**Greenhouse tomato harvesting robot**

**Who needs it and why**
- Growers of truss cherry tomatoes can't find enough pickers for the long season.
- An integrator will buy the robot and fit it to one grower's rows, crates and software. It may later change the picking tool.
- We expect to build 60 a year.

**What it must do**
- Travel along the heating pipes between two crop rows, and cross the concrete path to the next row by itself.
- Find ripe trusses on both sides, cut them, and lay them in a crate without dropping them.
- Cut stalks 0.75 to 1.4 m above the pipes and up to 0.8 m from the row's middle.
- Pick 100 kg an hour. A truss averages 0.35 kg; the heaviest is 1 kg, on a 5 mm stalk.
- Fill each crate to 5 kg, within 0.1 kg.
- Carry 150 kg of full crates before it unloads, and bring its own empties.

**Limits**
- Parked size: 3.1 m long, 0.8 m wide, 2.3 m high.
- Mass without fruit: 450 kg.
- Travel speed: at least 0.4 m/s, on pipes and on concrete.
- 16 hours of work on one charge, at an average draw of 420 W.

**What it must fit**
- Steel pipes, 48 mm across, at 550 mm centres. Their tops lie at least 60 mm above the row's floor.
- The grower's stacking crates: 440 x 290 x 90 mm, nesting 5 mm.
- Charging points: 24 V, 15 A.
- Tool mount: ISO 9409-1-50-4-M6.

**Surroundings and safety**
- Warm, humid air, splashes and leaf litter.
- It must stop before a pipe's end.
- It must stop its moving parts when a person comes near, from any side.

## Design

**What the row asks for**

At 100 kg an hour and 0.35 kg a truss, I have 12.6 s for each truss. At 5 kg a crate, 150 kg is 30 full crates. I expect the empty machine to weigh 365 to 410 kg and its crates 19 kg, so I size the chassis for 410 + 19 + 150 = 579 kg, or 5,700 N. Sixteen hours at 420 W is 6.7 kWh.

**Thirty crates in a 3.1 m machine**

Laid out in one layer, 30 crates take 30 x 290 mm = 8.7 m, so they must stand in stacks. Fifteen nested crates are 15 x 85 + 5 = 1,280 mm high. Two stacks hold the load, but a third place is needed. The robot starts with two stacks of empties and one free place. The first 15 full crates fill that place, and the next 15 fill the place that the first empties have left.

An elevator that stacks from above would travel over a metre at every place. I feed from below instead. A 1,500 N actuator with 150 mm of stroke lifts the 830 N stack off two hooks; the hooks swing away, and they close again under the next rim. Two belts run beneath all three stacks, through a tunnel in the tower and up to the nose.

**An arm that hangs over the crate**

The crate being filled stands at the nose. It stands in the middle, in line with the belts, so an arm on the deck beside it would have (714 - 440) / 2 = 137 mm, less than its own 146 mm foot. So the arm hangs from a canopy and leaves the deck to the crate.

Two arms would pick faster. With one, two 340 mm slide moves at 250 mm/s take 2.7 s and two cutter strokes 1.6 s. That leaves about 8 s for looking, reaching, driving on and a share of each crate change, so one arm may do; a timed cycle must show it.

The arm has six axes, with links of 440 and 345 mm, or 785 mm stretched. For the lowest, farthest stalk the wrist must stand 798 mm from the shoulder if the arm is fixed in the middle, which is out of reach. A cross slide with 170 mm of travel each way brings this down to 698 mm.

The slide runs on two profile rails, with a 16 x 5 ball screw. Its bed is milled and shimmed, so that the bolts don't pull it to the shape of the welded frame. I allow 35 kg for slide and arm, which hang 365 mm ahead of the front posts. With the arm stretched forward that makes about 195 N m. A single 60 x 40 x 2 boom would carry it at 30 MPa, and there are two.

**Six joints from two cartridges**

Each joint is a cartridge with a frameless motor, a 100 to 1 strain wave reducer, a brake, two encoders and a drive board. It is run in on the bench and then screwed into its casting. J1 to J3 share a large size, J4 to J6 a small one.

- Large: 1.25 N m x 100 x 0.65 gives 80 N m. I estimate 64 N m at J2 with the arm level and a 1 kg truss. The brake holds 1.2 x 100 = 120 N m.
- Small: the reducer is rated at 7.8 N m. With the tool level, truss and cutter put (1 x 0.275 + 1.5 x 0.19) x 9.81 = 5.5 N m on J4. Other poses come closer to the rating, so 1 kg is a real limit.

The links are sand cast in A356. Sixty sets a year pay for patterns but not for dies, and cores give closed, stiff shapes with room for the cables. The covers are printed in PA12.

**Cut and hold in one stroke**

Two blades close on the stalk, and rubber pads just below them grip it, so the truss stays held after the cut. The pads press with about 35 N. At a friction of 0.3 they hold 2 x 35 x 0.3 = 21 N, against 10 N of truss. One 600 N actuator closes both jaws. The blades turn on a captive pin and change without a press.

**Two kinds of ground**

On the pipes the robot runs on four acetal wheels, 120 mm across the tread, with flanges outside the pipes. Laser sensors look at each pipe 205 mm ahead of the axle. Stopping from 0.5 m/s within 165 mm takes at least 0.5² / (2 x 0.165) = 0.76 m/s², or 440 N. With all wheels braked this needs a friction of 0.08; with one axle braked, about 0.16, which is doubtful on a wet pipe. So each axle has its own 400 W braked gear motor and toothed belt.

The axles are 25 mm C45. A wheel load of 2,000 N acts 75 mm outside the bearing and gives about 120 MPa at the pulley's keyseat. That stress reverses at every turn, so the keyseat's fatigue, with its notch and the drive's torque, has still to be worked out.

On concrete the robot stands on four castors and two driven hub wheels at mid-length. Wheels fixed to the frame would lose their grip in a dip. These ride on a trailing frame, where each spring (41 N/mm, pressed 24 mm) holds its wheel down with 980 N.

**Frame and skin for sixty a year**

Chassis, tower and store are welded from sawn S235 hollow section. That needs only jigs, and most screw holes are drilled after welding. The two 60 x 40 x 3 sills alone would carry 5,700 N, spread over the 2,490 mm between the axles, at about 100 MPa; the deck rails above add depth. Bolts that clamp right through a tube pass through welded sleeves, so the tube isn't crushed.

Panels are 5052 sheet, laser cut and bent, and screwed into rivet nuts. The hood is vacuum-formed ABS, which suits one large shell at this volume.

**Weighing and lowering the crate**

A scissor table carries a load cell and a pan between the belts. Lowered, the pan lies 7 mm under the belt tops, so the crate settles on the belts. The screw works hardest just before that: about 90 N x 5.4 = 490 N, against 950 N available.

**Power, cables and stops**

A 25.6 V, 280 Ah pack would hold 7,168 Wh, and fall short of 16 hours once it had lost 7% of its capacity. For ageing to 80% and a tenth in reserve I need 6,720 / (0.8 x 0.9) = 9,330 Wh, so the pack has 366 Ah, or 9,370 Wh, and weighs about 65 kg. It lies low in the chassis, in a bay 536 mm long between two ribs, and slides out to the left. The power units are sealed to IP67 and lie in a tray under the deck; the control units sit in the tower behind filtered vents. Supply and bus run through the arm's hollow joints. The arm's cable crosses the slide in an energy chain; the wrist camera's lead hangs outside in a sleeve.

Four scanners, two bumpers, three stop buttons and the pipe sensors open a two-channel relay. It drops two contactors, and the brakes fall in.

**Assembly and service**

The frames are welded and coated first. Running gear goes in from below, then power tray, stack lifts and deck. Crate lift, conveyor, tower and store follow, then controls, skin and slide. The arm is built from the base out and hung as a unit. Battery, hood and skirts come last. Skirts, lids and panels unscrew for service.

**Check against the brief**

- Size: met; 2,800 x 720 x 2,050 mm without the arm, and about 2,900 mm long with the arm as drawn.
- Mass: to be weighed. The design mass is 365 kg; an estimate with 30 empty crates aboard comes to about 430 kg, which leaves only 20 kg, so the pieces' masses must be added up before release.
- Reach: met by geometry, 698 of 785 mm. Clearance to leaves and to the outside sleeve is to be tested.
- Finding trusses, cutting a 5 mm stalk, laying them down without a drop, 100 kg an hour, changing rows: to be tested.
- A 1 kg truss: to be tested, as J4 works close to its rating. First its worst pose must be worked out with the hand's own weight; over 7.8 N m, J4 needs a larger reducer.
- Crate weight within 0.1 kg: not met yet, as whole trusses taken as they come can leave a crate 0.35 / 2 = 0.18 kg off, and the heaviest 1 / 2 = 0.5 kg. The cameras must choose the last few trusses together by their size, so that the gap left is never too small for a truss; how well they do is to be tested, and it costs picking time.
- 150 kg of crates: met, 30 crates in two stacks.
- Speed: met, 0.5 m/s on both grounds.
- 16 hours: met on paper, even with the pack aged to 80% and a tenth in reserve (9,370 x 0.8 x 0.9 / 420 = 16.1 h). The draw is to be tested.
- Pipes: met. The flanges have 4 to 5 mm of play, and the lowest wheel hangs about 45 mm below the pipe tops.
- Crates and tool mount: met; 4.5 mm of play beside each stacked crate, and four M6 on a 50 mm circle.
- Charging point: open. The socket takes 15 A, but the pack's eight cells need up to 8 x 3.65 = 29.2 V, and the model has no charger. The buyer must say what voltage the points give; if it's under 29.2 V, a charger that steps it up must be added.
- Humidity, splashes and leaf litter: to be tested.
- Pipe ends: not shown yet. The 165 mm must also cover the delay of sensor, relay and brakes, at 50 mm for each 0.1 s. This and the brakes' torque must be worked out against the 205 mm, and tested wet; if that is too short, the sensors must look farther ahead.
- People: to be tested with the site's scanner fields. A key that bridged scanners and bumpers would leave wheels, arm, lifts, hooks and belts their power beside a person, so the key switch at the rear bridges nothing. Held, it keeps both contactors open and only releases the wheels' brakes for pushing, also back from a pipe's end; whether the loaded robot can be pushed by hand is to be tested.

Weak spots that stay open:

- After a full shift, charging at 15 A takes over 17 hours, so full shifts can't follow daily without a second pack. Whether they must is a question for the buyer.
- The rail wheels take over where a pipe's top is 39.5 mm above the concrete, so the site must shape its pipe ends to suit; the buyer has yet to confirm that it can.
- The arm's limits in this machine are taught in software, not mechanical stops. Stops at the joints, or safe limits in the controller, must be added.
- The crates' way out at the rear stays open and relies on its scanner. The 1,800 mm field must be checked against the stopping time; if it's too short, the way out needs a longer field or a guard.
- The arm hangs ahead of the tower, so each stop of the slide twists the frame. How far the tool then swings is to be tested; if too far, the slide needs gentler ramps or the canopy a brace.

To the buyer: the model that follows has nothing yet that chooses a crate's last trusses. It must be added, and proved in picking trials, before release.

design.py (build123d, millimetres) builds the pieces and their assembly, and ends with product, the parts list, where each made piece names the folder of its shop programs. Its other words: bodies: what moves as one, the first standing still; joins: how the copies of a body hold; joints: a tree, each at 0 in the pose drawn; stops: copies that meet at the end of a range; loops: pins that close a linkage; couples: gears, screws, belts and cables; rolls: how it runs on the floor; springs: their two ends; cables: drawn only; order: each copy with the way it comes from, and how far; show: about six seconds of the product at work; along: threaded on before the wire is fixed; carries: the load of its use; yearly: how many are made in a year; spec: the ratings, loads, sizes and flows of such a product; drives: what moves each axis; tools: tool points with their payload. Part 1 of 7:

FILE: design.py
"""Rail-riding truss tomato harvester: chassis, tower, canopy, a hanging six-axis arm with a cutter, crate lift, conveyor and crate store."""
import math
from collections import defaultdict
from contextlib import contextmanager
from types import SimpleNamespace as Sizes

from build123d import *


# ---------------------------------------------------------------- chassis (the nose at y = 0)
LENGTH = 2740
MIDDLE = LENGTH / 2
TUBE, TUBE_WALL, LIGHT_WALL = 40, 2, 1.5
SIDE = 355  # outer face of the side posts
FRAME_TOP, DECK_T = 382, 3
DECK = FRAME_TOP + DECK_T
DECK_SPLIT = 1300
SILL_X, SILL_Z, SILL_H, SILL_WALL = 200, 136, 60, 3
SILL_TOP = SILL_Z + SILL_H
CROSS_Z = SILL_TOP + TUBE / 2
DECK_RAIL_X = SIDE - 1.5 * TUBE
RIBS_Y = (260, 620, 1196, 1544, 2120, 2480)
POST_FOOT, HANGER_FOOT, HANGER_X = 130, 116, 143
SKIRT_T, SKIRT_R, SKIRT_FOOT, SKIRT_SEAM, SEAM = 2, 38, 90, 275, 1
SKIRT_SCREWS_Z, BAND_SCREW_Z, LAP = (150, 250), 340, 10
NOSE_LOW_Z, NOSE_HIGH_Z = 136, 245
SENSOR_BOX_X = (-90, 30)
RANGER_X, RANGER_Y, RANGER_Z, RANGER_DIP, RANGER_D, TAB_T = 275, 31, 104, 30, 18, 3  # a rail sensor looks under the skirt at each pipe, 205 ahead of the axle
SCANNER, SCANNER_Y, SCANNER_SCREWS = 80, 65, (60, 30)  # a cube that hangs under each end and scans 83 over the floor
SIDE_SCANNER_X, SIDE_SCANNER_Y = 312, 325  # two more look out from behind the front wheels, on the arm's two sides
BUMPER_L, BUMPER_H, BUMPER_OUT, BUMPER_Z, BUMPER_CAP = 620, 36, 18, 320, 50
DECK_SCREWS_Y = (60, 320, 450, 800, 1280, 1320, 1850, 2380, 2680)
PANEL_HOLE, FOOT_HOLE = 6.5, 13  # for M5 and M8, with room for the scatter of the welded frames
PORT_D, PORT_WAY, PORT_PCD, RISER_X, RISERS_Y, NOSE_PORT = 32, 8.5, 14, 255, (660, 700, 820, 860, 900, 940), (-250, 75)  # cable ways
DECK_PORTS = [*((RISER_X, y) for y in RISERS_Y), (-RISER_X, 665), NOSE_PORT]
FLOOR_PORTS = [*DECK_PORTS[:-1], (RISER_X, 990), *((-RISER_X, y) for y in (705, 820, 940))]
BUMPER_LEAD_X = -200
AXLE_Y, AXLE_D, AXLE_L = 125, 25, 640
BLOCK_H, BLOCK_BOLTS, BLOCK_FOOT, RING_SCREW_Z = 36.5, 105, 15, 16.5  # pillow block UCP205
AXLE_Z = SILL_Z - BLOCK_H
WHEEL_X, WHEEL_W, TREAD_D, FLANGE_D, WHEEL_HUB_D = 220, 119, 120, 170, 60  # the treads ride 48 mm heating pipes at 550 centres, with 4 to 5 of play each way
WHEEL_RECESS_D, WHEEL_PLAY = 140, 0.5  # the washer seats on the axle's end, and leaves the wheel this end play at the bearing's ring
WHEEL_HUB_L = AXLE_L / 2 - WHEEL_X - WHEEL_PLAY
WHEEL_OUTLINE = [(WHEEL_HUB_D / 2 - 1, 0), (WHEEL_HUB_D / 2, 1), (WHEEL_HUB_D / 2, 15), (TREAD_D / 2 - 2, 15), (TREAD_D / 2, 17), (TREAD_D / 2, 75),
                 (FLANGE_D / 2 - 2, 85), (FLANGE_D / 2, 87), (FLANGE_D / 2, WHEEL_W - 2), (FLANGE_D / 2 - 2, WHEEL_W)]
KEY_W, KEY_H, KEY_L, KEY_SINK = 8, 7, 40, 4  # parallel key DIN 6885 A
PULLEY_X = 95
KEYS_X = (-285, PULLEY_X, 285)
BELT_W, MOTOR_PULLEY_D, AXLE_PULLEY_D = 30, 54.6, 80.1  # HTD 8M, 22 and 32 teeth
MOTOR_OVER_AXLE, MOTOR_PLATE_X, MOTOR_FRAME, MOTOR_PCD, BELT_TAKE_UP = Vector(-20, 162), PULLEY_X - 27, 80, 90, 5  # one drive for each axle
GUARD_D, GUARD_TOP_D, GUARD_DEPTH, GUARD_T, GUARD_EAR_T, GUARD_NOTCH = 92, 114, 50, 2.5, 4, 29  # inside of the belt guard
SILL_SLEEVE, TUBE_SLEEVE, SLEEVE_PLAY = 16, 12, 0.25  # welded in and dressed flush where bolts pass through a hollow section
PLATE_T, MOTOR_PLATE_T, BRACKET_T, SLIDE_BRACKET_T, HOOK_BRACKET_T = 8, 6, 2, 3, 3
CASTOR_X, CASTOR_Y, CASTOR_H, CASTOR_D, CASTOR_TRAIL, CASTOR_HOLES = 135, 440, 128, 100, 50, (80, 60)
HUB_D, HUB_W, HUB_X, HUB_FACE_X, HUB_PLATE, HUB_BOLTS = 170, 40, 331, 290, (84, 60, 6), (64, 36)  # the floor wheels hang outside the pipes
SWING_Y, SWING_Z, SWING_ARM_W, PIVOT_SLEEVE, PIVOT_EAR_T = 1070, HUB_D / 2, 30, (20, 14, 37), 5  # they ride on a trailing frame
EAR_PAD = (84, 46, 5)  # the left fork locates that frame with 1 of end play; pads widen the right one, where it floats 5 each way
PIVOT_BUSH = (12, PIVOT_SLEEVE[1], 12, 20, 1, 0.8)  # bore, outside, length, flange across and thick, lead-in
SPRUNG_DROOP, BUFFER = 6, (25, 15)  # from a level floor, on which each spring presses its wheel down with 980 N
SPRING_X, SPRING_WIRE, SPRING_D, SPRING_COILS, SPRING_FREE, SPRING_L, SPRING_SEAT_T, DROOP_PIN_L = 255, 6, 40, 8, 114, 90, 4, 120
BATTERY, BATTERY_X, BATTERY_Y, BATTERY_Z = (570, 490, 124), -47, 908, SILL_TOP + 3  # it slides out to the left, under the deck rail
RUNNER, RUNNER_GROOVE, RUNNER_SCREWS_X, BATTERY_RAIL = (620, 36, 20), (16, 15.5), (-280, -140, 0, 140, 280), (14, 15)  # 3 of play to each side
POWER_TRAY, POWER_Y, POWER_T = (706, 316, 137), 440, 2  # deck and skirts close it
ENTRY, ENTRY_X, ENTRY_Z, ENTRY_PITCH, ENTRY_WAY = (88, 71), 268, 283.5, 17, 14.5  # cable entry frames in its walls

# ---------------------------------------------------------------- tower and canopy
TOWER_X, TOWER_FRONT, TOWER_BACK, TOWER_TOP = 315, 545, 1060, 1814
FOOT_T, FOOT_W, FOOT_L, FOOT_BOLTS = 6, 60, 120, 84
PANEL_T, SKIN_T = 2, 1.5
TOWER_SIDE, FACE_Y, BACK_Y = TOWER_X + TUBE / 2, TOWER_FRONT - TUBE / 2, TOWER_BACK + TUBE / 2
TUNNEL_TOP, FACE_SEAM, SOFFIT_Z = 637, 1618, TOWER_TOP - PANEL_T
FACE_SCREWS_Z, BROW_SCREWS_Z, SIDE_SCREWS_Z, BACK_SCREWS_Z = (700, 1150, 1580), (1660, 1780), (430, 1080, 1750), (700, 1250, 1780)
TRIM_T, TRIM_NOSE = 3, 400
TRIM = [(TOWER_SIDE + TRIM_T, TOWER_FRONT - 1), (TOWER_SIDE + TRIM_T, 460), (322, TRIM_NOSE), (288, TRIM_NOSE), (255, 521)]
WINDOW, PEEP, SCREEN = (300, 294, 899, 35), (100, 64, 1131, 16), (224, 218, 1307, 2)  # width, height, middle height, corner
PANE_T, PANE_LAP, RECESS = 4, 15, 36
DISPLAY, DISPLAY_SCREWS = (220, 176), (250, 150)
LAMP_Z, FACE_LEAD_D, FACE_LEADS = 1690, 9, ((-20, 1470), (-20, 1588))
CLIP_OUT, CLIPS = 5, ((-231, 1500, 0), (-120, 1462, 100), (221, 1365, 0))  # the leads' clips on the face: across, height, turn
EYE_Z, EYE_BRACKET_Z, EYE_BRACKET_H, EYE_REACH, EYE_SCREWS, EYE_ALONG = 1170, 1044, 170, 86, 45, 42
CONTROL_Z, CONTROL_H, CONTROL_T = 1090, 640, 2
FITTING_HOLE, BACK_FITTINGS, SIDE_STOP = 22.3, {"Isolator": (255, 920), "Charging socket": (-255, 920)}, (610, 1200)  # across and height
FAN_Z, FAN_SCREWS, VENT, VENT_HOLE, VENT_SEAT, SIDE_VENT = 1000, 105, (150, 8), 112, 4, (810, 1570)  # 120 mm fan and its filters
TRIM_SCREW, BAND_PLUGS_X = (305, DECK + 25), (-200, 200)
BOOM_X, BOOM_Y, BOOM_H, ROOF_TIES_Y, ROOF_ROD_X, ROOF_ROD_D, HOOD_HOLE = 308, 65, 60, (85, 360, TOWER_BACK), 170, 14, 6.6
SOFFIT_X, SOFFIT_NOSE, SOFFIT_R, BAND_H, SOFFIT_SCREWS_Y = 341, -34, 115, 26, (110, 380)
SOFFIT_PORTS, SLEEVE_PORT, SLEEVE_D, GLAND_D = ((-232, 498), (232, 498), (-232, 410)), (0, 10), 13, 25
HOOD_X, HOOD_NOSE, HOOD_TAIL, HOOD_TOP, HOOD_T, HOOD_DRAFT = 347, -40, 1093, 2046, 3, 3
HOOD_LAP, SEAL_H, BAND_PLUG_Z = 8, 6, -16  # the hood's rim laps the band and the tower's panels, with foam between them
HOOD_R, HOOD_TAIL_R, HOOD_BROW, HOOD_EAVES, HOOD_RIDGE_X, HOOD_RIDGE_Y, HOOD_EDGE = 121, 24, 1888, 1990, 215, 125, 12
ARM_Y, BED_T, BED_RIDGE, BED_X, BED_Y, BED_BOLTS_X, BED_HOLE, SHIM_T = 180, 10.5, (6, 1.5), 290, (68, 374), (-260, -130, 130, 260), 11, 0.5
BED_Z = SOFFIT_Z - SHIM_T - BED_T
SLIDE, RAIL_L, RAIL_SPAN, RAIL_PITCH, CARRIAGE_H, CARRIAGE_X, CARRIAGE_HOLES = 170, 560, 120, 60, 24, 72, (30, 38)  # profile rail 15, flanged
ARM_PLATE_T, ARM_PLATE_X, ARM_PLATE_Y = 15, 102, (-102, 108)
MOUNT_Z = BED_Z - CARRIAGE_H - ARM_PLATE_T
SCREW_Y, SCREW_DROP, NUT_X, NUT_L, NUT_FLANGE = 322, 25, 27, 42, 10  # ball screw 16 x 5 on BK12 and BF12 supports
FIXED_X, FREE_X, SLIDE_MOTOR_X = NUT_X - SLIDE - 5, NUT_X + NUT_L + SLIDE, -232
NUT_BLOCK_SCREWS, NUT_BLOCK_Y = (8, 24), 277
CHAIN_X, CHAIN_Y, CHAIN_R, CHAIN_SPARE, CHAIN_W = 18, 388, 48, 5, 15  # the arm cable's energy chain lies on its side under the soffit: its ends, its moving run, its bend
CHAIN_END, CHAIN_AXIS, CHAIN_SCREWS, ARM_CABLE_D, ARM_PORT_X, ARM_PORT_D = (30, CHAIN_W, 21), 12, (-7, -23), 7, -45, 11
CHAIN_Z = SOFFIT_Z - CHAIN_AXIS

# ---------------------------------------------------------------- arm
# A joint's sizes run along z from its output face, which looks to +z
LARGE = Sizes(name="Large", barrel=100, wall=4.5, gear=92, step=74, step_z=-12, gear_z=-38, seat_z=-44, ring=77, ring_l=14, bolts=8, bolt=4, bolt_pcd=84, bolt_l=40,
              out=64, out_bolt=5, out_pcd=48, out_bolt_l=14, pin=4, hub=90, hub_l=14, neck_bolt=4, neck_bolt_l=12, wave=30, wave_z=-46, set_screw=4,
              stator=70, gap=51, rotor=40, stack=(-68, -50), winding=5, can=76, bearing=(20, 32, 7), bearing_z=-81, can_z=-83, nose=22, nose_z=-27, bore=16, front_z=-21.3, flat=1, bush_l=15,
              brake=64, brake_z=-98, board_z=-104, board=68, board_pcd=56, board_bolt=3, brake_bolt_l=20, standoff=5.5, tube=14, tube_bore=12, lead_r=28)
SMALL = Sizes(name="Small", barrel=72, wall=4, gear=64, step=50, step_z=-10, gear_z=-26, seat_z=-30, ring=51, ring_l=10, bolts=6, bolt=3, bolt_pcd=57, bolt_l=25,
              out=44, out_bolt=3, out_pcd=34, out_bolt_l=10, pin=3, hub=63, hub_l=12, neck_bolt=3, neck_bolt_l=10, wave=22, wave_z=-32, set_screw=3,
              stator=44, gap=31, rotor=20, stack=(-46, -36), winding=3, can=50, bearing=(15, 24, 5), bearing_z=-55, can_z=-57, nose=16, nose_z=-19, bore=12, front_z=-14.6, flat=0.7, bush_l=10,
              brake=48, brake_z=-68, board_z=-74, board=50, board_pcd=39, board_bolt=2.5, brake_bolt_l=16, standoff=5, tube=10, tube_bore=8, lead_r=18)
GAP, PILOT, RATIO, BOARD_T, CAST_STOCK, LEAD_HOLE, CABLE_HOLE, SEAL_SQUEEZE = 3, 2, 100, 1.6, 2, 5, 20, 0.4
TUBE_Z, TUBE_PLAY, SOCKET_BORE, SOCKET_TOP, PLUG_TOP, STANDOFF_L, STANDOFF_THREAD, DISC_GAP = -1, 0.05, 8, 10, 16, 6, 4.5, 0.6
BEARING_ROOM = 0.5  # behind the rotor's rear bearing, which finds its own place in the can before its adhesive sets
BASE_H, BASE_PCD, BASE_FOOT, BASE_BORE, BASE_PORT_Z, BASE_PORT_D = 157, 124, 14, 98, -138, 10
BASE_FLARE = [(LARGE.barrel / 2, -GAP), (52, -70), (55, -104), (61, -127), (68, -140), (73, -148), (73, -BASE_H)]
SHOULDER = Sizes(joint=LARGE, on=LARGE, neck=72, reach=85, back=50, dome=50, waist=46, blend=8)
WRIST = Sizes(joint=SMALL, on=SMALL, neck=54, reach=46, back=50, dome=18, waist=28, blend=5)
HAND = Sizes(joint=SMALL, on=SMALL, neck=82, reach=42, back=50, dome=0, waist=27, blend=5)
UPPER_L, UPPER_R, UPPER_WEB, UPPER_H, UPPER_FLOOR, UPPER_ROOF, SERVICE_D, COVER_TOP, COVER_T = 440, 45, 16, 38, 10, 4, 62, 56, 2.4
COVER_SCREWS_X, COVER_SCREW_Z = (10, 150, 290, 430), 27
COVER_FLOAT = 0.5  # the cover's holes are slots, so much longer each way, under the screws' heads
DOWEL_FLOAT, BASE_DOWEL_DEPTH = 0.5, 8  # a dowel that only clocks its piece stands in a radial slot, so much longer each way
FORE_L, FORE_REACH, FORE_TUBE, FORE_THROAT = 345, 81, (43, 34), 10
CAP_T, CAP_END, CAP_SCREW_Z, CAP_GASKET = 2, -74, -42, 1
FLANGE_L, FLANGE_PILOT, FLANGE_PROUD, FLANGE_PCD, FLANGE_RECESS = 50, 63, 6.5, 50, 31.5  # ISO 9409-1-50-4-M6
FLANGE_LEAD_Z, TOOL_SOCKET_D, ARM_PLUG_L, PLUG_CORE = 30, 8, 40, 6
FOREARM_PLUG_X, FOREARM_PLUG_Z, FOREARM_PLUG_L = 250, 8, 36
POSE = (52, 139, 91, 130, -123, 45)

# ---------------------------------------------------------------- cutter (x along the tool from the flange face, z up)
ADAPTER_T, BODY_W, BODY_END, POCKET, NOTCH = 12, 35, 118, (18, 99), 12.6
CHEEK_X, CHEEK_W, CHEEK_H, CHEEK_SCREW, HEAD_PLATE_T, PIVOT_HOLE = (102, 151), 44, 25.2, (110, 12), 3, 5.03
BLADE_T, PIVOT_X, BLADE_L, SLOT_OFFSET, PIN_SHUT, PIN_OPEN = 2.5, 143, 67, 4, 18, 10  # the drive pin's distance behind the pivot
BLADE_OPEN = math.degrees(math.asin(SLOT_OFFSET / PIN_OPEN) - math.asin(SLOT_OFFSET / PIN_SHUT))
FINGER_X, FINGER_SCREWS, FINGER_H, PAD_T = (22, 62), ((29, 8.8), (41, 8.8)), 6, 5  # pads of 40 Shore A: 35 N on a 5 mm stalk

# ---------------------------------------------------------------- crate lift, conveyor and store
CRATE, CRATE_RIM, CRATE_NEST = (440, 290, 90), 25, 5
LIFT_Y, LIFT_Z, LIFT_ARM, ARM_W, ARM_T, LIFT_LOW, LIFT_RISE, LIFT_STROKE = 200, 410, 280, 20, 5, 44, 203, 200
PIN_HOLE, PIN_SLOT = 8.1, 8.4  # for 8 mm shoulder screws
LIFT_SPAN = math.sqrt(LIFT_ARM ** 2 - LIFT_RISE ** 2)
LIFT_RUN = [math.sqrt(LIFT_ARM ** 2 - h ** 2) for h in (LIFT_LOW + LIFT_STROKE, LIFT_LOW)]
INNER_X, TIE_AT, TIE_D, ARM_GAP = 130, 240, 10, 1.3
OUTER_X = INNER_X + ARM_T + ARM_GAP
TRAY_X, TRAY_Y, TRAY_T, TRAY_H = INNER_X - ARM_GAP, (70, 530), 3, 38
PLATFORM_X, PLATFORM_Y, PLATFORM_H, PLATFORM_OVER = OUTER_X + ARM_T + ARM_GAP + TRAY_T, (180, 500), 37, 17
PAN, PAN_T, PAN_OVER, CELL, PAN_FEET = (270, 300, 38), 2, 59, (130, 30, 40), (220, 144)  # the feet stand in the crate's recess and locate it
CRATE_Y, LIFT_MOTOR_Y, LIFT_BEARING_Y, LIFT_TAIL_Y, CELL_LEAD_X = 340, 176, 240, 512, -90
LEAD_TAB_W, LEAD_TAB_Y, DECK_CLIP_Y = 24, PLATFORM_Y[1] + 7, 850  # the load cell's lead hangs between a clip on a tab behind the platform and one on the deck
NOSE_BLOCK, NOSE_BLOCK_Y, NOSE_LAMP_D, NOSE_LAMP_Z, LAMP_HOLE = (120, 30, 60), 46, 60, 35, 22.5
NOSE_SLOTS_X, TOP_BLOCK, TOP_BLOCK_X, TRAY_BLOCK = 37, (30, 20, 20), 30, (76, 15, 35)
LANE_X, LANE_W, CHEEK_T, SHAFT_Y, SHAFT_Z, SHAFT_D, DRUM_D, STRAP_W, STRAP_T = 201, 50, 4, 140, 476, 12, 84, 40, 2
IDLER_Y, BEAM_H, BEAM_WALL, STANDS_Y, BEAM_SCREWS, GUIDE_Z = 2600, 30, 3, (760, MIDDLE, 1980), (75, 110), (492, 562)
TAKE_UP, CROWN = 12, 0.4  # jack screws move each idler so far each way to tension and track its belt; the drums' crown keeps the belt in its lane
BELT_TOP = SHAFT_Z + DRUM_D / 2 + STRAP_T
BEAM_Z = BELT_TOP - STRAP_T - BEAM_H / 2 - 0.2
GUIDE_X, GUIDE_T, GUIDE_Y, GUIDE_LIP = LANE_X + LANE_W / 2 + CHEEK_T, 3, 100, 25  # the lips leave a crate 3 mm to each side
STACKS_Y, PORTALS_Y, PORTAL_Z, STORE_TOP = (1400, 1850, 2300), (1190, 2510), 735, 1885  # 15 crates a stack
ANGLE, ANGLE_T, STACK_X, STACK_Y, STACK_FOOT, STORE_TUBE, STORE_RAIL_H, TOP_TUBE = 30, 1.5, 226, 151, 640, 30, 50, 20  # a crate has 4.5 of play to each side
FLARE_L, FLARE_ANGLE = 24, 25  # the posts' flared feet catch a crate that stands up to 10 off
STORE_GUARD_X, STORE_GUARD_T, STORE_WALL_T, WALL_SEAM, WALL_SEAM_Z = DECK_RAIL_X + STORE_TUBE / 2, 1, 0.8, 18, (930, 1380, 1830)
HOOK_X, HOOK_Z, HOOK_L, HOOK_REACH, HOOK_RISE, HOOK_SWING, HOOK_FORK, HOOK_MOTOR_SCREWS = 248, 655, 90, 37, 50, 22, 112, ((-15, 33, 0), (15, -15, 0))
PUSHER, PUSHER_STROKE, TABLE, PUSHER_PLATE_T = (130, 70, 286), 150, (280, 240, 6), 10  # it lifts a stack 25 off the hooks, whose tips rise 10 as they swing

# ---------------------------------------------------------------- bought electrics: what it is, size, grams, finish, places on its plate
POWER_UNITS = {"Main fuse": ("sealed fuse holder with an 80 A fuse and a 20 A charging fuse, IP67", (60, 60, 35), 200, "black plastic", (-275, 70)),
               "Contactor": ("sealed DC safety contactor 24 V, 100 A, with mirror contact, IP67", (60, 70, 50), 450, "black plastic", (200, -67), (290, -67)),
               "Precharge unit": ("precharge unit 24 V, 4.7 ohm 50 W behind a relay of its own, IP67", (70, 60, 30), 150, "aluminium", (290, 70)),
               "Bus bar": ("two-pole distribution block 100 A, with a switched section and blade fuses, IP67", (200, 60, 40), 500, "black plastic", (-60, 70)),
               "Arm converter": ("DC-DC converter 24 V to 48 V, 20 A, IP67", (130, 110, 50), 1300, "aluminium", (60, -67)),
               "Logic converter": ("DC-DC converter 24 V to 12 V, 10 A, with fused 24 V outlets, IP67", (90, 60, 32), 300, "aluminium", (120, 70)),
               "Rail driver": ("two-axis servo driver 24 V, 20 A, 45 A peak, with brake outputs and STO, IP67", (120, 110, 45), 650, "black paint", (-100, -67)),
               "Floor driver": ("two-axis servo driver 24 V, 15 A, 30 A peak, with brake outputs and STO, IP67", (90, 110, 45), 450, "black paint", (-280, -67))}
CONTROL_UNITS = {"Computer": ("fanless vision computer with graphics module, 12 V, 60 W", (210, 150, 70), 2600, "dark grey paint", (-140, 220)),
                 "Arm controller": ("DC-fed motion controller for six joints, 48 V, with brake chopper and an electronic fuse of 10 A, 20 A peak", (200, 120, 55), 1300, "light grey paint", (140, 220)),
                 "Router": ("wireless router and Ethernet switch, 12 V", (110, 80, 30), 300, "black paint", (-190, 30)),
                 "Safety relay": ("two-channel configurable safety relay 24 V, with inputs for stops, edges, scanners and rail sensors, and four safe outputs", (90, 100, 110), 420, "yellow plastic", (-20, 30)),
                 "Axis driver": ("three-axis servo and stepper driver 24 V, 6 A, 18 A peak, with brake output and STO", (150, 100, 45), 700, "black paint", (160, 30)),
                 "Store driver": ("nine-channel DC motor driver 24 V, 5 A, with current limit and position inputs", (170, 100, 35), 500, "black paint", (150, -170)),
                 "Signal module": ("CAN input and output module 24 V, 16 in, 8 out, with load cell input", (150, 90, 40), 300, "light grey plastic", (-150, -170))}

# ---------------------------------------------------------------- standard sizes
CLEAR = {2.5: 2.9, 3: 3.4, 4: 4.5, 5: 5.5, 6: 6.6, 8: 9, 10: 11}
PITCH = {2.5: 0.45, 3: 0.5, 4: 0.7, 5: 0.8, 6: 1, 8: 1.25, 10: 1.5, 22: 1}
CAP_HEAD = {2.5: (4.5, 2), 3: (5.5, 2.5), 4: (7, 3), 5: (8.5, 4), 6: (10, 5), 8: (13, 6), 10: (16, 8)}  # ISO 4762: across, key
BUTTON_HEAD = {3: (5.7, 1.65, 2), 4: (7.6, 2.2, 2.5), 5: (9.5, 2.75, 3), 6: (10.5, 3.3, 4)}  # ISO 7380: across, high, key
LOCK_NUT = {4: (7, 3.2, 5), 5: (8, 4.7, 6.2), 6: (10, 5.2, 7), 8: (13, 6.8, 9.2), 10: (16, 8.4, 11.4)}  # ISO 10511: flats, hexagon, over all
SHOULDER_SCREW = {6: (13, 5.5, 4, 11), 10: (18, 8, 6, 16)}  # ISO 7379, by its thread: head across and high, key, thread's length
RIVET_NUT = {4: (6, 6.9, 8.5, 4.5), 5: (7, 7.9, 10, 5.5), 6: (9, 9.9, 12, 6.5)}  # countersunk: hole, head, length as set, thread's length
NUTS = {}  # the rivet nuts of each thin-walled piece: thread, the way their heads look, places
PRESS, SLIP = 0.02, 0.02  # holes for pressed dowels are reamed so much under size, those for captive pins so much over
SINK = 2.24  # ISO 10642: the head, in diameters
X, Y, Z = Vector(1, 0, 0), Vector(0, 1, 0), Vector(0, 0, 1)
STANDING = (Align.CENTER, Align.CENTER, Align.MIN)
CUT, BOTH = Mode.SUBTRACT, (-1, 1)


# ================================================================ features
def at(point, z=Z, x=None):
    return Plane(point, x_dir=x, z_dir=z).location


def block(x0, x1, y0, y1, z0, z1, mode=Mode.ADD):
    with Locations(((x0 + x1) / 2, (y0 + y1) / 2, (z0 + z1) / 2)):
        Box(abs(x1 - x0), abs(y1 - y0), abs(z1 - z0), mode=mode)


def rod(d, length, way, points, mode=Mode.ADD):
    with Locations(*[at(p, way) for p in points]):
        Cylinder(d / 2, length, align=STANDING, mode=mode)


def drill(d, depth, way, points):
    rod(d, depth, way, points, CUT)


def nut_holes(piece):
    for d, out, points in NUTS[piece]:
        hole, head = RIVET_NUT[d][:2]
        drill(hole, 5, -out, points)
        with Locations(*[at(p, -out) for p in points]):
            Cone(head / 2, hole / 2, (head - hole) / 2, align=STANDING, mode=CUT)


def ring(outside, bore, z0, z1, mode=Mode.ADD):
    revolve(outline([(bore / 2, z0), (outside / 2, z0), (outside / 2, z1), (bore / 2, z1)]), Axis.Z, mode=mode)


def polar(r, angle, z=0):
    return Vector(r * math.cos(math.radians(angle)), r * math.sin(math.radians(angle)), z)


def circle_of(pcd, count, z, start=0):
    return [polar(pcd / 2, start + k * 360 / count, z) for k in range(count)]


def grid(dx, dy, z=0, x=0, y=0):
    return [(x + i * dx / 2, y + k * dy / 2, z) for i in BOTH for k in BOTH]


def outline(points, plane=Plane.XZ, radii=()):
    """A closed sketch through the points; radii: (point, radius) for the corners that are rounded."""
    turn = sum(a[0] * b[1] - b[0] * a[1] for a, b in zip(points, [*points[1:], points[0]]))
    with BuildSketch(plane) as sketch:
        Polygon(*(points if turn > 0 else points[::-1]), align=None)
        for corner, radius in radii:
            fillet(sketch.vertices().sort_by_distance(tuple(corner))[0], radius)
    return sketch.sketch


def rounded(width, height, radius, plane=Plane.XY, middle=(0, 0)):
    with BuildSketch(plane) as sketch:
        with Locations(middle):
            RectangleRounded(width, height, radius)
    return sketch.sketch


def slot(a, b, width, plane=Plane.XY):
    a, b = Vector(a), Vector(b)
    with BuildSketch(plane) as sketch:
        SlotCenterPoint((a + b) / 2, b, width)
    return sketch.sketch


def strip_corners(points, t):
    """The far face of a strip, t thick, that lies to the left of the points."""
    ways = [(Vector(b) - Vector(a)).normalized() for a, b in zip(points, points[1:])]
    lefts = [Z.cross(w) for w in (ways[0], *ways, ways[-1])]
    return [tuple(Vector(p) + (a + b) * (t / (1 + a.dot(b))))[:2] for p, a, b in zip(points, lefts, lefts[1:])]


def folded(points, t, radius, plane):
    """The section of a bent strip: the points run along the outside of its bends, the metal lies to their left."""
    inner = strip_corners(points, t)
    return outline([*points, *inner[::-1]], plane, [*((p, radius + t) for p in points[1:-1]), *((p, radius) for p in inner[1:-1])])


def box_tube(w, h, wall, start, end, plane):
    """Cold-formed hollow section along the plane's normal."""
    extrude(rounded(w, h, 2 * wall, plane.offset(start)), end - start, dir=plane.z_dir)
    extrude(rounded(w - 2 * wall, h - 2 * wall, wall, plane.offset(start)), end - start, dir=plane.z_dir, mode=CUT)


def hexagon(flats, z0, z1, mode=Mode.ADD):
    extrude(outline([tuple(p)[:2] for p in circle_of(flats / math.cos(math.pi / 6), 6, 0)], Plane.XY.offset(z0)), z1 - z0, mode=mode)


def countersunk(d, points, way=-Z):
    with Locations(*[at(p, way) for p in points]):
        Cone(SINK * d / 2, 0, SINK * d / 2, align=STANDING, mode=CUT)


def belt_line(d1, d2, centre):
    """The outline round two circles, one about the origin and one about the centre."""
    centre = Vector(centre)
    way, lean = math.degrees(math.atan2(centre.Y, centre.X)), math.degrees(math.acos((d1 - d2) / 2 / centre.length))
    with BuildSketch() as sketch:
        with BuildLine():
            first = ThreePointArc(*(polar(d1 / 2, way + a) for a in (lean, 180, -lean)))
            second = ThreePointArc(*(centre + polar(d2 / 2, way + a) for a in (-lean, 0, lean)))
            Line(first @ 1, second @ 0)
            Line(second @ 1, first @ 0)
        make_face()
    return sketch.sketch


ALONG_X, ALONG_Y, ALONG_Z = Plane.YZ, Plane.ZX, Plane.XY


# ================================================================ standard parts
def cap_screw(d, length):
    head, key = CAP_HEAD[d]
    with BuildPart() as part:
        revolve(outline([(0, -length), (d / 2, -length), (d / 2, 0), (head / 2, 0), (head / 2, d), (0, d)]), Axis.Z)
        hexagon(key, d / 2, d, CUT)
    return part.part


def button_screw(d, length):
    head, high, key = BUTTON_HEAD[d]
    with BuildPart() as part:
        revolve(outline([(0, -length), (d / 2, -length), (d / 2, 0), (head / 2, 0), (0.45 * head, 0.4 * high), (0.25 * head, high), (0, high)]), Axis.Z)
        hexagon(key, high / 3, high, CUT)
    return part.part


def sunk_screw(d, length):
    with BuildPart() as part:
        revolve(outline([(0, -length), (d / 2, -length), (d / 2, -0.62 * d), (SINK * d / 2, 0), (0, 0)]), Axis.Z)
        hexagon(BUTTON_HEAD[d][2], -d / 2, 0, CUT)
    return part.part


def set_screw(d, length):
    with BuildPart() as part:
        revolve(outline([(0, -length), (0.3 * d, -length), (d / 2, 0.2 * d - length), (d / 2, 0), (0, 0)]), Axis.Z)
        hexagon(d / 2, -0.4 * d, 0, CUT)
    return part.part


def shoulder_screw(d, shoulder):
    """The shoulder is 2 mm over the thread; the origin lies under the head."""
    head, high, key, thread = SHOULDER_SCREW[d]
    tip = -shoulder - thread
    with BuildPart() as part:
        revolve(outline([(0, tip), (d / 2, tip), (d / 2, -shoulder), (d / 2 + 0.99, -shoulder), (d / 2 + 0.99, 0), (head / 2, 0), (head / 2, high), (0, high)]), Axis.Z)
        hexagon(key, high / 2, high, CUT)
    return part.part


def lock_nut(d):
    flats, high, over = LOCK_NUT[d]
    with BuildPart() as part:
        hexagon(flats, 0, high)
        ring(0.9 * flats, d, high, over)
        drill(d, over, Z, [(0, 0, 0)])
    return part.part


def rivet_nut(d):
    hole, head, length, thread = RIVET_NUT[d]
    with BuildPart() as part:  # without the collar that setting folds up behind the wall
        revolve(outline([(d / 2, -length), (hole / 2, -length), (hole / 2, (hole - head) / 2), (head / 2, 0), (d / 2 + 0.3, 0), (d / 2 + 0.3, thread - length), (d / 2, thread - length)]), Axis.Z)
    return part.part


def tube_plug(w, h, wall=LIGHT_WALL):
    """Closes a hollow section that ends at x = 0."""
    with BuildPart() as part:
        extrude(rounded(w, h, 2 * wall, Plane.YZ), 3)
        extrude(rounded(w - 2 * wall, h - 2 * wall, wall, Plane.YZ), -11)
        extrude(rounded(w - 2 * wall - 4, h - 2 * wall - 4, 1, Plane.YZ), -11, mode=CUT)
    return part.part


def sleeve(outside, bore, length):
    with BuildPart() as part:
        ring(outside, bore, 0, length)
    return part.part


def pin(d, length):
    with BuildPart() as part:
        revolve(outline([(0, 0), (d / 2 - 0.3, 0), (d / 2, 0.6), (d / 2, length - 0.6), (d / 2 - 0.3, length), (0, length)]), Axis.Z)
    return part.part


def parallel_key(w, h, length):
    with BuildPart() as part:
        extrude(slot((w / 2 - length / 2, 0), (length / 2 - w / 2, 0), w), h)
    return part.part


def endless_belt(d1, d2, distance, t, width):
    """Round two pulleys that stand at x = 0 and x = distance."""
    with BuildPart() as part:
        for grow, mode in ((2 * t, Mode.ADD), (0, CUT)):
            extrude(belt_line(d1 + grow, d2 + grow, X * distance), width / 2, both=True, mode=mode)
    return part.part


def cased_unit(w, d, h):
    """A cased electric unit with two fixing ears, cooling ribs and a row of keyed sockets at each end."""
    with BuildPart() as part:
        extrude(rounded(w, d - 16, 3), h)
        block(-w / 2 - 13, w / 2 + 13, -10, 10, 0, 3)
        block(4 - w / 2, w / 2 - 4, -d / 2, d / 2, 6, 22)
        with Locations((0, 0, h)), GridLocations(w / 7, 0, 6, 1):
            Box(w / 16, d - 28, 6, mode=CUT)
        drill(CLEAR[4], 3, Z, [(s * (w / 2 + 7), 0, 0) for s in BOTH])
    return part.part


def panel_fitting(head, head_l, body_l):
    """A switch, lamp or socket for a 22 mm hole, on a panel whose face is z = 0."""
    with BuildPart() as part:
        revolve(outline([(0, -body_l), (10, -body_l), (10, -12), (11, -12), (11, 0), (14, 0), (14, head_l / 2), (head / 2, head_l / 2), (head / 2, head_l - 3), (head / 2 - 4, head_l), (0, head_l)]), Axis.Z)
    return part.part


def thin_nut(d, flats, high):
    with BuildPart() as part:
        hexagon(flats, 0, high)
        drill(d, high, Z, [(0, 0, 0)])
    return part.part


def flanged_bush(bore, outside, length, flange, t):
    """Its flange lies on z = 0, and its barrel points to +z."""
    with BuildPart() as part:
        ring(flange, bore, -t, 0)
        ring(outside, bore, 0, length - t)
    return part.part


def make_pan_foot():
    with BuildPart() as part:
        revolve(outline([(0, -3), (4.2, -3), (5, 0), (0, 0)]), Axis.Z)
    return part.part


def make_rubber_buffer():
    d, h = BUFFER
    with BuildPart() as part:
        revolve(outline([(0, -18), (3, -18), (3, 0), (d / 2, 0), (d / 2, h), (0, h)]), Axis.Z)
    return part.part


# ================================================================ chassis frame: welded hollow sections
def mirrored(ys):
    return [*ys, *(LENGTH - y for y in ys)]


BLOCK_BOLTS_Y = mirrored([AXLE_Y + s * BLOCK_BOLTS / 2 for s in BOTH])
FEET_Y = (TOWER_FRONT, TOWER_BACK, *PORTALS_Y)
BAY_Y = RIBS_Y[1:3]
BATTERY_TAB_Y = 850  # the pack is locked near its plugs
BATTERY_SCREWS = [(-SILL_X - TUBE / 2, BATTERY_TAB_Y + s * 60, SILL_Z + SILL_H / 2) for s in BOTH]
POWER_SCREWS_Y = [POWER_Y + s * (POWER_TRAY[1] / 2 - 20) for s in BOTH]
NUTS["Sill"] = [(6, Z, [(0, y, SILL_H / 2) for y in (*POWER_SCREWS_Y, *(y + s * 25 for y in STACKS_Y for s in BOTH))]), (6, -Z, [(0, MIDDLE, -SILL_H / 2)]),
                (6, -X, [(-TUBE / 2, y, 0) for _, y, _ in BATTERY_SCREWS])]
NUTS["Bay tube"] = [(5, Y, [(x, TUBE / 2, 0) for x in RUNNER_SCREWS_X])]
NUTS["Deck rail"] = [(5, Z, [(0, y, TUBE / 2) for y in DECK_SCREWS_Y])]
NUTS["End tube"] = [(5, -Y, [(s * HANGER_X, -TUBE / 2, 0) for s in BOTH])]
NUTS["Side post"] = [(5, X, [(TUBE / 2, 0, z - POST_FOOT) for z in (*SKIRT_SCREWS_Z, BAND_SCREW_Z)])]
NUTS["Seam post"] = [(5, X, [(TUBE / 2, s * LAP, z - POST_FOOT) for z in (*SKIRT_SCREWS_Z, BAND_SCREW_Z) for s in BOTH])]
NUTS["Corner post"] = [(5, -Y, [(0, -TUBE / 2, z - SILL_TOP - TUBE) for z in (NOSE_HIGH_Z, BUMPER_Z)])]
NUTS["Skirt hanger"] = [(5, -Y, [(0, -TUBE / 2, NOSE_LOW_Z - HANGER_FOOT)])]


def make_sill():
    with BuildPart() as part:
        box_tube(SILL_H, TUBE, SILL_WALL, 0, LENGTH, ALONG_Y)
        drill(SILL_SLEEVE + SLEEVE_PLAY, SILL_H, Z, [(0, y, -SILL_H / 2) for y in BLOCK_BOLTS_Y])
        nut_holes("Sill")
    return part.part


def make_deck_rail():
    with BuildPart() as part:
        box_tube(TUBE, TUBE, TUBE_WALL, 0, LENGTH, ALONG_Y)
        drill(TUBE_SLEEVE + SLEEVE_PLAY, TUBE, Z, [(0, y + s * FOOT_BOLTS / 2, -TUBE / 2) for y in FEET_Y for s in BOTH])
        nut_holes("Deck rail")
    return part.part


def make_sill_sleeve():
    return sleeve(SILL_SLEEVE, CLEAR[10], SILL_H)


def make_tube_sleeve():
    return sleeve(TUBE_SLEEVE, CLEAR[8], TUBE)


def plain_tube(length, w=TUBE, h=TUBE, wall=LIGHT_WALL):
    with BuildPart() as part:
        box_tube(w, h, wall, -length / 2, length / 2, ALONG_X)
    return part.part


def nutted_tube(piece, length, w=TUBE, h=TUBE):
    with BuildPart() as part:
        box_tube(w, h, LIGHT_WALL, -length / 2, length / 2, ALONG_X)
        nut_holes(piece)
    return part.part


def make_cross_tube():
    return plain_tube(2 * (SIDE - TUBE))


def make_bay_tube():
    return nutted_tube("Bay tube", 2 * (SIDE - TUBE))


def make_deck_tube():
    return plain_tube(2 * DECK_RAIL_X - TUBE)


def make_end_tube():
    with BuildPart() as part:
        box_tube(TUBE, TUBE, TUBE_WALL, TUBE - SIDE, SIDE - TUBE, ALONG_X)
        nut_holes("End tube")
    return part.part


def upright(piece, length, wall=TUBE_WALL):
    with BuildPart() as part:
        box_tube(TUBE, TUBE, wall, 0, length, ALONG_Z)
        nut_holes(piece)
    return part.part


def make_side_post():
    return upright("Side post", FRAME_TOP - POST_FOOT, LIGHT_WALL)


def make_seam_post():
    return upright("Seam post", FRAME_TOP - POST_FOOT, LIGHT_WALL)


def make_corner_post():
    return upright("Corner post", FRAME_TOP - SILL_TOP - 2 * TUBE, LIGHT_WALL)


def make_skirt_hanger():
    return upright("Skirt hanger", SILL_TOP - HANGER_FOOT, LIGHT_WALL)


def make_castor_plate():
    with BuildPart() as part:
        extrude(rounded(2 * SILL_X + TUBE, 90, 6), PLATE_T)
        drill(8, PLATE_T, Z, [p for s in BOTH for p in grid(*CASTOR_HOLES, x=s * CASTOR_X)])
        extrude(rounded(110, 44, 12), PLATE_T, mode=CUT)
    return part.part


def make_scanner_plate():
    half, end = HANGER_X - TUBE / 2, SCANNER_Y + SCANNER / 2
    with BuildPart() as part:
        block(-half, half, 0, TUBE, -TAB_T, 0)
        block(-SCANNER / 2, SCANNER / 2, TUBE, end, -TAB_T, 0)
        drill(CLEAR[5], TAB_T, -Z, grid(*SCANNER_SCREWS, y=SCANNER_Y))
    return part.part


def make_side_scanner_plate():
    """Welded under the sill; the scanner's middle is the origin."""
    with BuildPart() as part:
        block(SILL_X - 10 - SIDE_SCANNER_X, SCANNER / 2, -SCANNER / 2, SCANNER / 2, 0, TAB_T)
        drill(CLEAR[5], TAB_T, Z, grid(*SCANNER_SCREWS))
    return part.part


def make_sensor_tab():
    """Flat, about the sensor; its far end is welded on the sill's flank."""
    flank = SILL_X + TUBE / 2 - RANGER_X
    with BuildPart() as part:
        extrude(outline([(17, -17), (17, 17), (flank + 15, 60), (flank, 60), (flank, 36), (-17, -17)], Plane.XY), TAB_T)
        drill(RANGER_D + 0.3, TAB_T, Z, [(0, 0, 0)])
    return part.part


def make_ear_pad():
    w, h, t = EAR_PAD
    with BuildPart() as part:
        extrude(rounded(w, h, 4), t)
    return part.part


def make_pivot_ear():
    """Flat, about the pivot."""
    top = SILL_Z + 40 - SWING_Z
    with BuildPart() as part:
        extrude(outline([(-20, -20), (20, -20), (35, top), (-35, top)], Plane.XY, [((s * 20, -20), 15) for s in BOTH]), PIVOT_EAR_T)
        drill(12, PIVOT_EAR_T, Z, [(0, 0, 0)])
    return part.part


SPRING_Z = SWING_Z + TUBE / 2 + SPRING_SEAT_T
SPRING_BRACKET_Z, SPRING_BRACKET_T, DROOP_PIN_Z = SPRING_Z + SPRING_L + SPRING_SEAT_T, 4, SWING_Z - TUBE / 2 - SPRUNG_DROOP - 2.5
SPRING_SPIGOT, SPRING_CAP_L, DROOP_HOLE = SPRING_D - 2 * SPRING_WIRE - 1, SPRING_BRACKET_Z - DROOP_PIN_Z - DROOP_PIN_L, 18


def make_spring_bracket():
    """The spring's axis is z, and its cap lies under z = 0."""
    t, x0 = SPRING_BRACKET_T, SILL_X + TUBE / 2 - SPRING_X
    with BuildPart() as part:
        extrude(folded([(30 + t, -57), (30 + t, t), (-30 - t, t), (-30 - t, -57)], t, t + 1, Plane.YZ.offset(x0)), SPRING_D / 2 + 5 - x0)
    return part.part


def seat_outline(length):
    return [(SPRING_D / 2, 0), (SPRING_D / 2, SPRING_SEAT_T), (SPRING_SPIGOT / 2, SPRING_SEAT_T), (SPRING_SPIGOT / 2, length - 1), (SPRING_SPIGOT / 2 - 1, length)]


def spring_seat(length, bore):
    with BuildPart() as part:
        revolve(outline([(bore / 2, 0), *seat_outline(length), (bore / 2, length)]), Axis.Z)
    return part.part


def make_spring_cap():
    return spring_seat(SPRING_CAP_L, 10)


def make_spring_seat():
    return spring_seat(14, DROOP_HOLE)


# The rail drive's pieces lie about the axle, which is z, with x toward the nose, y up and the belt's side of the plate on z = 0.
CUP_SCREWS, COVER_EARS, EAR_W = [(s * 65, 16) for s in BOTH], [MOTOR_OVER_AXLE + (s * 72, -14) for s in BOTH], 20
RAIL_MOTOR_SCREWS = circle_of(MOTOR_PCD, 4, 0, 45)
MOTOR_SLOTS = [MOTOR_OVER_AXLE + p for p in circle_of(MOTOR_PCD, 4, 0)]  # the motor stands on a corner, so that a key reaches its screws past the belt
JACK_TIP, JACK_LUG_Y, JACK_L = MOTOR_OVER_AXLE.Y - (MOTOR_FRAME * 3 / 8) * math.sqrt(2) - MOTOR_FRAME / 8, 90, 30


def make_rail_motor_plate():
    """It stands between the end tube and the first rib, and runs down to the axle as the back of the belt guard."""
    front, back, low, top = AXLE_Y - TUBE, AXLE_Y - RIBS_Y[0] + TUBE / 2, SILL_TOP - AXLE_Z, MOTOR_OVER_AXLE.Y + 62
    with BuildPart() as part:
        extrude(outline([(-76, 0.5), (76, 0.5), (76, low), (front, low), (front, low + TUBE), (MOTOR_OVER_AXLE.X + 40, top), (MOTOR_OVER_AXLE.X - 40, top), (back, low + 60), (back, low), (-76, low)], Plane.XY), MOTOR_PLATE_T)
        drill(GUARD_NOTCH, MOTOR_PLATE_T, Z, [(0, 0, 0)])
        drill(5, MOTOR_PLATE_T, Z, [*CUP_SCREWS, *COVER_EARS])
        for centre, d in ((MOTOR_OVER_AXLE, 51), *((p, CLEAR[6]) for p in MOTOR_SLOTS)):
            extrude(slot(centre - Y * BELT_TAKE_UP, centre + Y * BELT_TAKE_UP, d), MOTOR_PLATE_T, mode=CUT)
    return part.part


def make_jack_lug():
    with BuildPart() as part:
        block(-15, 15, -20, 12, 0, PLATE_T)
        drill(6, PLATE_T, Z, [(0, 0, 0)])
    return part.part


def make_belt_cover():
    with BuildPart() as part:
        extrude(belt_line(GUARD_D + 2 * GUARD_T, GUARD_TOP_D + 2 * GUARD_T, MOTOR_OVER_AXLE), -GUARD_DEPTH - GUARD_T)
        extrude(slot(*COVER_EARS, EAR_W), -GUARD_EAR_T)
        extrude(belt_line(GUARD_D, GUARD_TOP_D, MOTOR_OVER_AXLE), -GUARD_DEPTH, mode=CUT)
        drill(GUARD_NOTCH, 2 * GUARD_DEPTH, -Z, [(0, 0, 0)])
        drill(CLEAR[5], GUARD_EAR_T, -Z, COVER_EARS)
        split(bisect_by=Plane.ZX.offset(0.5))
    return part.part


def make_belt_cup():
    reach = CUP_SCREWS[1][0] + EAR_W / 2
    with BuildPart() as part:
        ring(GUARD_D + 2 * GUARD_T, GUARD_NOTCH, -GUARD_DEPTH - GUARD_T, GUARD_T)
        block(-reach + EAR_W / 2, reach - EAR_W / 2, -16, 0, -GUARD_EAR_T, 0)
        drill(GUARD_D, GUARD_DEPTH, -Z, [(0, 0, 0)])
        split(bisect_by=Plane.XZ)
        for x, y in CUP_SCREWS:
            extrude(slot((x, -6), (x, y), EAR_W), -GUARD_EAR_T)
        drill(CLEAR[5], GUARD_EAR_T, -Z, CUP_SCREWS)
    return part.part


# ================================================================ deck, skirts and bumpers
NOSE = [(-SIDE - SKIRT_T, RIBS_Y[0] - SEAM / 2), (-SIDE - SKIRT_T, -SKIRT_T), (SIDE + SKIRT_T, -SKIRT_T), (SIDE + SKIRT_T, RIBS_Y[0] - SEAM / 2)]
NOSE_SCREWS = [(s * x, z) for s in BOTH for x, z in ((HANGER_X, CROSS_Z), (HANGER_X, NOSE_LOW_Z), (DECK_RAIL_X, NOSE_HIGH_Z))]
SIDE_SCREWS_Y = mirrored([RIBS_Y[0] + LAP, *RIBS_Y[1:3]])
CHEEK_FOOT, FOOT_SCREWS = 18, (45, 90)
CHEEKS = [(s * LANE_X + k * LANE_W / 2, k, y, back) for s in BOTH for k in BOTH for y, back in ((SHAFT_Y, 1), (IDLER_Y, -1))]
CHEEK_SCREWS = [(x + k * (CHEEK_T + CHEEK_FOOT), y + back * along) for x, k, y, back in CHEEKS for along in FOOT_SCREWS]
STAND_SCREWS = [(s * (GUIDE_X + CHEEK_FOOT), y) for s in BOTH for y in STANDS_Y]
TRAY_SCREWS = [(s * 80, y) for s in BOTH for y in (TRAY_Y[0] + 25, TRAY_Y[1] - 25)]
LAMP_BLOCK_SCREWS = [(s * 48, NOSE_BLOCK_Y) for s in BOTH]
STORE_SCREWS_Y, GUARD_FOOT_X = (1320, 1850, 2380), STORE_GUARD_X + 13
GUARD_FEET = [(s * GUARD_FOOT_X, y) for s in BOTH for y in STORE_SCREWS_Y]
DECK_NUTS = [(x, y, DECK_T) for x, y in (*CHEEK_SCREWS, *STAND_SCREWS, *TRAY_SCREWS, *LAMP_BLOCK_SCREWS, *GUARD_FEET)]
NUTS["Front deck"] = [(5, Z, [p for p in DECK_NUTS if p[1] < DECK_SPLIT])]
NUTS["Rear deck"] = [(5, Z, [p for p in DECK_NUTS if p[1] > DECK_SPLIT])]


def nose(z0, z1, front, sides, leads=()):
    with BuildPart() as part:
        extrude(folded(NOSE, SKIRT_T, SKIRT_R, Plane.XY.offset(z0)), z1 - z0)
        drill(PANEL_HOLE, SKIRT_T, -Y, [(x, 0, z) for x, z in (*front, *leads)])
        drill(PANEL_HOLE, 4 * SIDE, X, [(-2 * SIDE, RIBS_Y[0] - LAP, z) for z in sides])
    return part.part


def make_nose_skirt():
    return nose(SKIRT_FOOT, SKIRT_SEAM - SEAM, [*NOSE_SCREWS, *((x, NOSE_HIGH_Z) for x in SENSOR_BOX_X)], SKIRT_SCREWS_Z)

def make_nose_band():
    return nose(SKIRT_SEAM + SEAM, FRAME_TOP, [(s * DECK_RAIL_X, BUMPER_Z) for s in BOTH], [BAND_SCREW_Z], [(BUMPER_LEAD_X, BUMPER_Z)])


def side_sheet(z0, z1, screws):
    with BuildPart() as part:
        block(SIDE, SIDE + SKIRT_T, RIBS_Y[0] + SEAM / 2, RIBS_Y[-1] - SEAM / 2, z0, z1)
        drill(PANEL_HOLE, SKIRT_T, X, [(SIDE, y, z) for y in SIDE_SCREWS_Y for z in screws])
    return part.part


def make_side_skirt():
    return side_sheet(SKIRT_FOOT, SKIRT_SEAM - SEAM, SKIRT_SCREWS_Z)


def make_side_band():
    return side_sheet(SKIRT_SEAM + SEAM, FRAME_TOP, [BAND_SCREW_Z])


def deck(piece, y0, y1):
    with BuildPart() as part:
        extrude(rounded(2 * (SIDE + SKIRT_T), LENGTH + 2 * SKIRT_T, SKIRT_R + SKIRT_T, middle=(0, MIDDLE)), DECK_T)
        drill(PANEL_HOLE, DECK_T, Z, [(s * DECK_RAIL_X, y) for s in BOTH for y in DECK_SCREWS_Y])
        drill(FOOT_HOLE, DECK_T, Z, [p for y in FEET_Y for p in grid(2 * DECK_RAIL_X, FOOT_BOLTS, y=y)])
        nut_holes(piece)
        drill(PORT_D, DECK_T, Z, DECK_PORTS)
        drill(12, DECK_T, Z, [*TRAY_BLOCK_SCREWS, *TRAY_MOTOR_SCREWS])  # room for the nuts under the lift's tray
        for y in STACKS_Y:
            extrude(rounded(PUSHER[0] + 4, PUSHER[1] + 4, 6, middle=(0, y)), DECK_T, mode=CUT)
        block(-2 * SIDE, 2 * SIDE, y0, y1, 0, DECK_T, Mode.INTERSECT)
    return part.part


def make_front_deck():
    return deck("Front deck", -10, DECK_SPLIT - SEAM / 2)


def make_rear_deck():
    return deck("Rear deck", DECK_SPLIT + SEAM / 2, LENGTH + 10)


def bumper_section(less=0):
    out, half = BUMPER_OUT - less, BUMPER_H / 2 - less
    return outline([(0, -half), (0, half), (-out, half - 4), (-out, 4 - half)], Plane.YZ, [((-out, s * (half - 4)), 13 - less) for s in BOTH])


def make_bumper():
    """A seam parts the strip from the cap at each end."""
    with BuildPart() as part:
        extrude(bumper_section(), BUMPER_L / 2, both=True)
        for s in BOTH:
            extrude(Pos(X * (s * (BUMPER_L / 2 - BUMPER_CAP))) * (bumper_section() - bumper_section(SEAM)), SEAM, both=True, mode=CUT)
        drill(CLEAR[5], BUMPER_OUT, -Y, [(s * DECK_RAIL_X, 0, 0) for s in BOTH])
        drill(11, BUMPER_OUT, -Y, [(s * DECK_RAIL_X, -6, 0) for s in BOTH])
    return part.part


def make_sensor_box():
    """Lies behind the skirt, on the end tube."""
    with BuildPart() as part:
        block(SENSOR_BOX_X[0] - 12, SENSOR_BOX_X[1] + 12, 0, TUBE, -8, 20)
        drill(5, 14, Y, [(x, 0, 0) for x in SENSOR_BOX_X])
    return part.part


def make_rail_sensor():
    """Its collar lies under z = 0, and it looks along -z."""
    with BuildPart() as part:
        rod(RANGER_D, 42, Z, [(0, 0, -22)])
        hexagon(24, -4, 0)
    return part.part


def make_scanner():
    """Its foot is z = 0."""
    with BuildPart() as part:
        extrude(rounded(SCANNER, SCANNER, 10), 35)
        with Locations((0, 0, 35)):
            Cone(SCANNER / 2 - 10, SCANNER / 2 - 2, SCANNER - 35, align=STANDING)
        drill(5, 10, Z, grid(*SCANNER_SCREWS))
    return part.part


def grommet(hole, t):
    with BuildPart() as part:
        r, wall = hole / 2, min(3, hole / 6)
        revolve(outline([(r - wall, -t - 2), (r, -t - 2), (r + 0.4 * wall, -t), (r, -t), (r, 0), (r + 2.5, 0), (r + 2.5, 2), (r - wall, 2)]), Axis.Z)
    return part.part


PORT_WAYS = circle_of(PORT_PCD, 4, 0, 45)


def sealing_grommet(t):
    """A membrane in each of its four ways closes round the cable; the ways are drawn open."""
    r = PORT_D / 2
    with BuildPart() as part:
        revolve(outline([(0, -t - 2), (r, -t - 2), (r + 1.2, -t), (r, -t), (r, 0), (r + 2.5, 0), (r + 2.5, 2), (0, 2)]), Axis.Z)
        drill(PORT_WAY, t + 4, -Z, [p + Z * 2 for p in PORT_WAYS])
    return part.part


def make_sleeve_gland():
    """On the underside of a panel that lies on z = 0; its cap nut squeezes a rubber insert on the sleeve."""
    with BuildPart() as part:
        hexagon(29, -5, 0)
        revolve(outline([(0, 10), (GLAND_D / 2, 10), (GLAND_D / 2, -9), (14, -9), (14, -20), (10, -26), (0, -26)], radii=[((14, -20), 6)]), Axis.Z)
        hexagon(29, -17, -9)
        drill(SLEEVE_D, 36, -Z, [(0, 0, 10)])
    return part.part


def make_lead_clip():
    """Its pad lies on z = 0, and the lead runs along y."""
    with BuildPart() as part:
        extrude(rounded(12, 8, 2), 1.5)
        rod(9, 5, Y, [(0, -2.5, CLIP_OUT)])
        drill(5.2, 5, Y, [(0, -2.5, CLIP_OUT)])
    return part.part


# ================================================================ running gear
def keyseat(x):
    return slot((x - (KEY_L - KEY_W) / 2, 0), (x + (KEY_L - KEY_W) / 2, 0), KEY_W, Plane.XY.offset(AXLE_D / 2 - KEY_SINK))


def make_axle():
    with BuildPart() as part:
        rod(AXLE_D, AXLE_L, X, [(-AXLE_L / 2, 0, 0)])
        for x in KEYS_X:
            extrude(keyseat(x), KEY_H, mode=CUT)
        for s in BOTH:
            drill(8, 24, -s * X, [(s * AXLE_L / 2, 0, 0)])
    return part.part


KEYWAY_W, KEYWAY_TOP = KEY_W + 0.04, AXLE_D / 2 - KEY_SINK + KEY_H + 0.3
WHEEL_BORE = [(AXLE_D / 2 + 1, 0), (AXLE_D / 2, 1), (AXLE_D / 2, WHEEL_HUB_L - 1), (AXLE_D / 2 + 1, WHEEL_HUB_L), (WHEEL_RECESS_D / 2 - 3, WHEEL_HUB_L), (WHEEL_RECESS_D / 2, WHEEL_HUB_L + 3),
              (WHEEL_RECESS_D / 2, WHEEL_W)]


def make_rail_wheel():
    with BuildPart() as part:
        revolve(outline([*WHEEL_OUTLINE, *WHEEL_BORE[::-1]]), Axis.Z)
        block(0, KEYWAY_TOP, -KEYWAY_W / 2, KEYWAY_W / 2, 0, WHEEL_W, CUT)
    return part.part


def make_pillow_block():
    """UCP205: the shaft along z, the foot toward +x."""
    with BuildPart() as part:
        rod(69, 27, Z, [(0, 0, -13.5)])
        block(BLOCK_H - BLOCK_FOOT, BLOCK_H, -70, 70, -19, 19)
        extrude(outline([(0, -34), (0, 34), (BLOCK_H - BLOCK_FOOT, 41), (BLOCK_H - BLOCK_FOOT, -41)], Plane.XY), 11, both=True)
        drill(33.9, 40, Z, [(0, 0, -20)])
        drill(13, BLOCK_FOOT, -X, [(BLOCK_H, s * BLOCK_BOLTS / 2, 0) for s in BOTH])
    return part.part


def make_pillow_ring():
    with BuildPart() as part:
        ring(33.7, AXLE_D, -14.3, WHEEL_X - SILL_X)
        drill(5, AXLE_D, -X, [(0, 0, RING_SCREW_Z)])
    return part.part


def pulley(d, bore, key_w, key_top, flanged):
    half = BELT_W / 2 + 1
    with BuildPart() as part:
        ring(d, bore, -half - 4, half + 4)
        drill(5, 2 * half + 8, Z, circle_of(d - 1.6, round(d * math.pi / 8), -half - 4))
        if flanged:
            for z in (-half - 4, half):
                ring(d + 8, bore, z, z + 4)
        block(0, key_top, -key_w / 2, key_w / 2, -half - 4, half + 4, CUT)
        drill(6, d, -X, [(0, 0, 0)])
    return part.part


def make_axle_pulley():
    return pulley(AXLE_PULLEY_D, AXLE_D, KEYWAY_W, KEYWAY_TOP, False)


def make_motor_pulley():
    return pulley(MOTOR_PULLEY_D, 16, 5.04, 10.3, True)


def make_rail_belt():  # without its teeth
    return endless_belt(AXLE_PULLEY_D + 0.04, MOTOR_PULLEY_D + 0.04, MOTOR_OVER_AXLE.length, 2.6, BELT_W)


def servo_case(frame, length, pilot, shaft, screws, d):
    """A servo motor behind its mounting face z = 0; the shaft leaves toward +z."""
    with BuildPart() as part:
        extrude(rounded(frame, frame, frame / 8), -length)
        rod(pilot - 0.04, 2.5, Z, [(0, 0, 0)])
        block(frame / 2, frame / 2 + 12, -10, 10, 6 - length, 36 - length)  # plugs
        drill(shaft + 0.1, 30, -Z, [(0, 0, 2.5)])
        drill(d, 3 * d, -Z, screws)
    return part.part
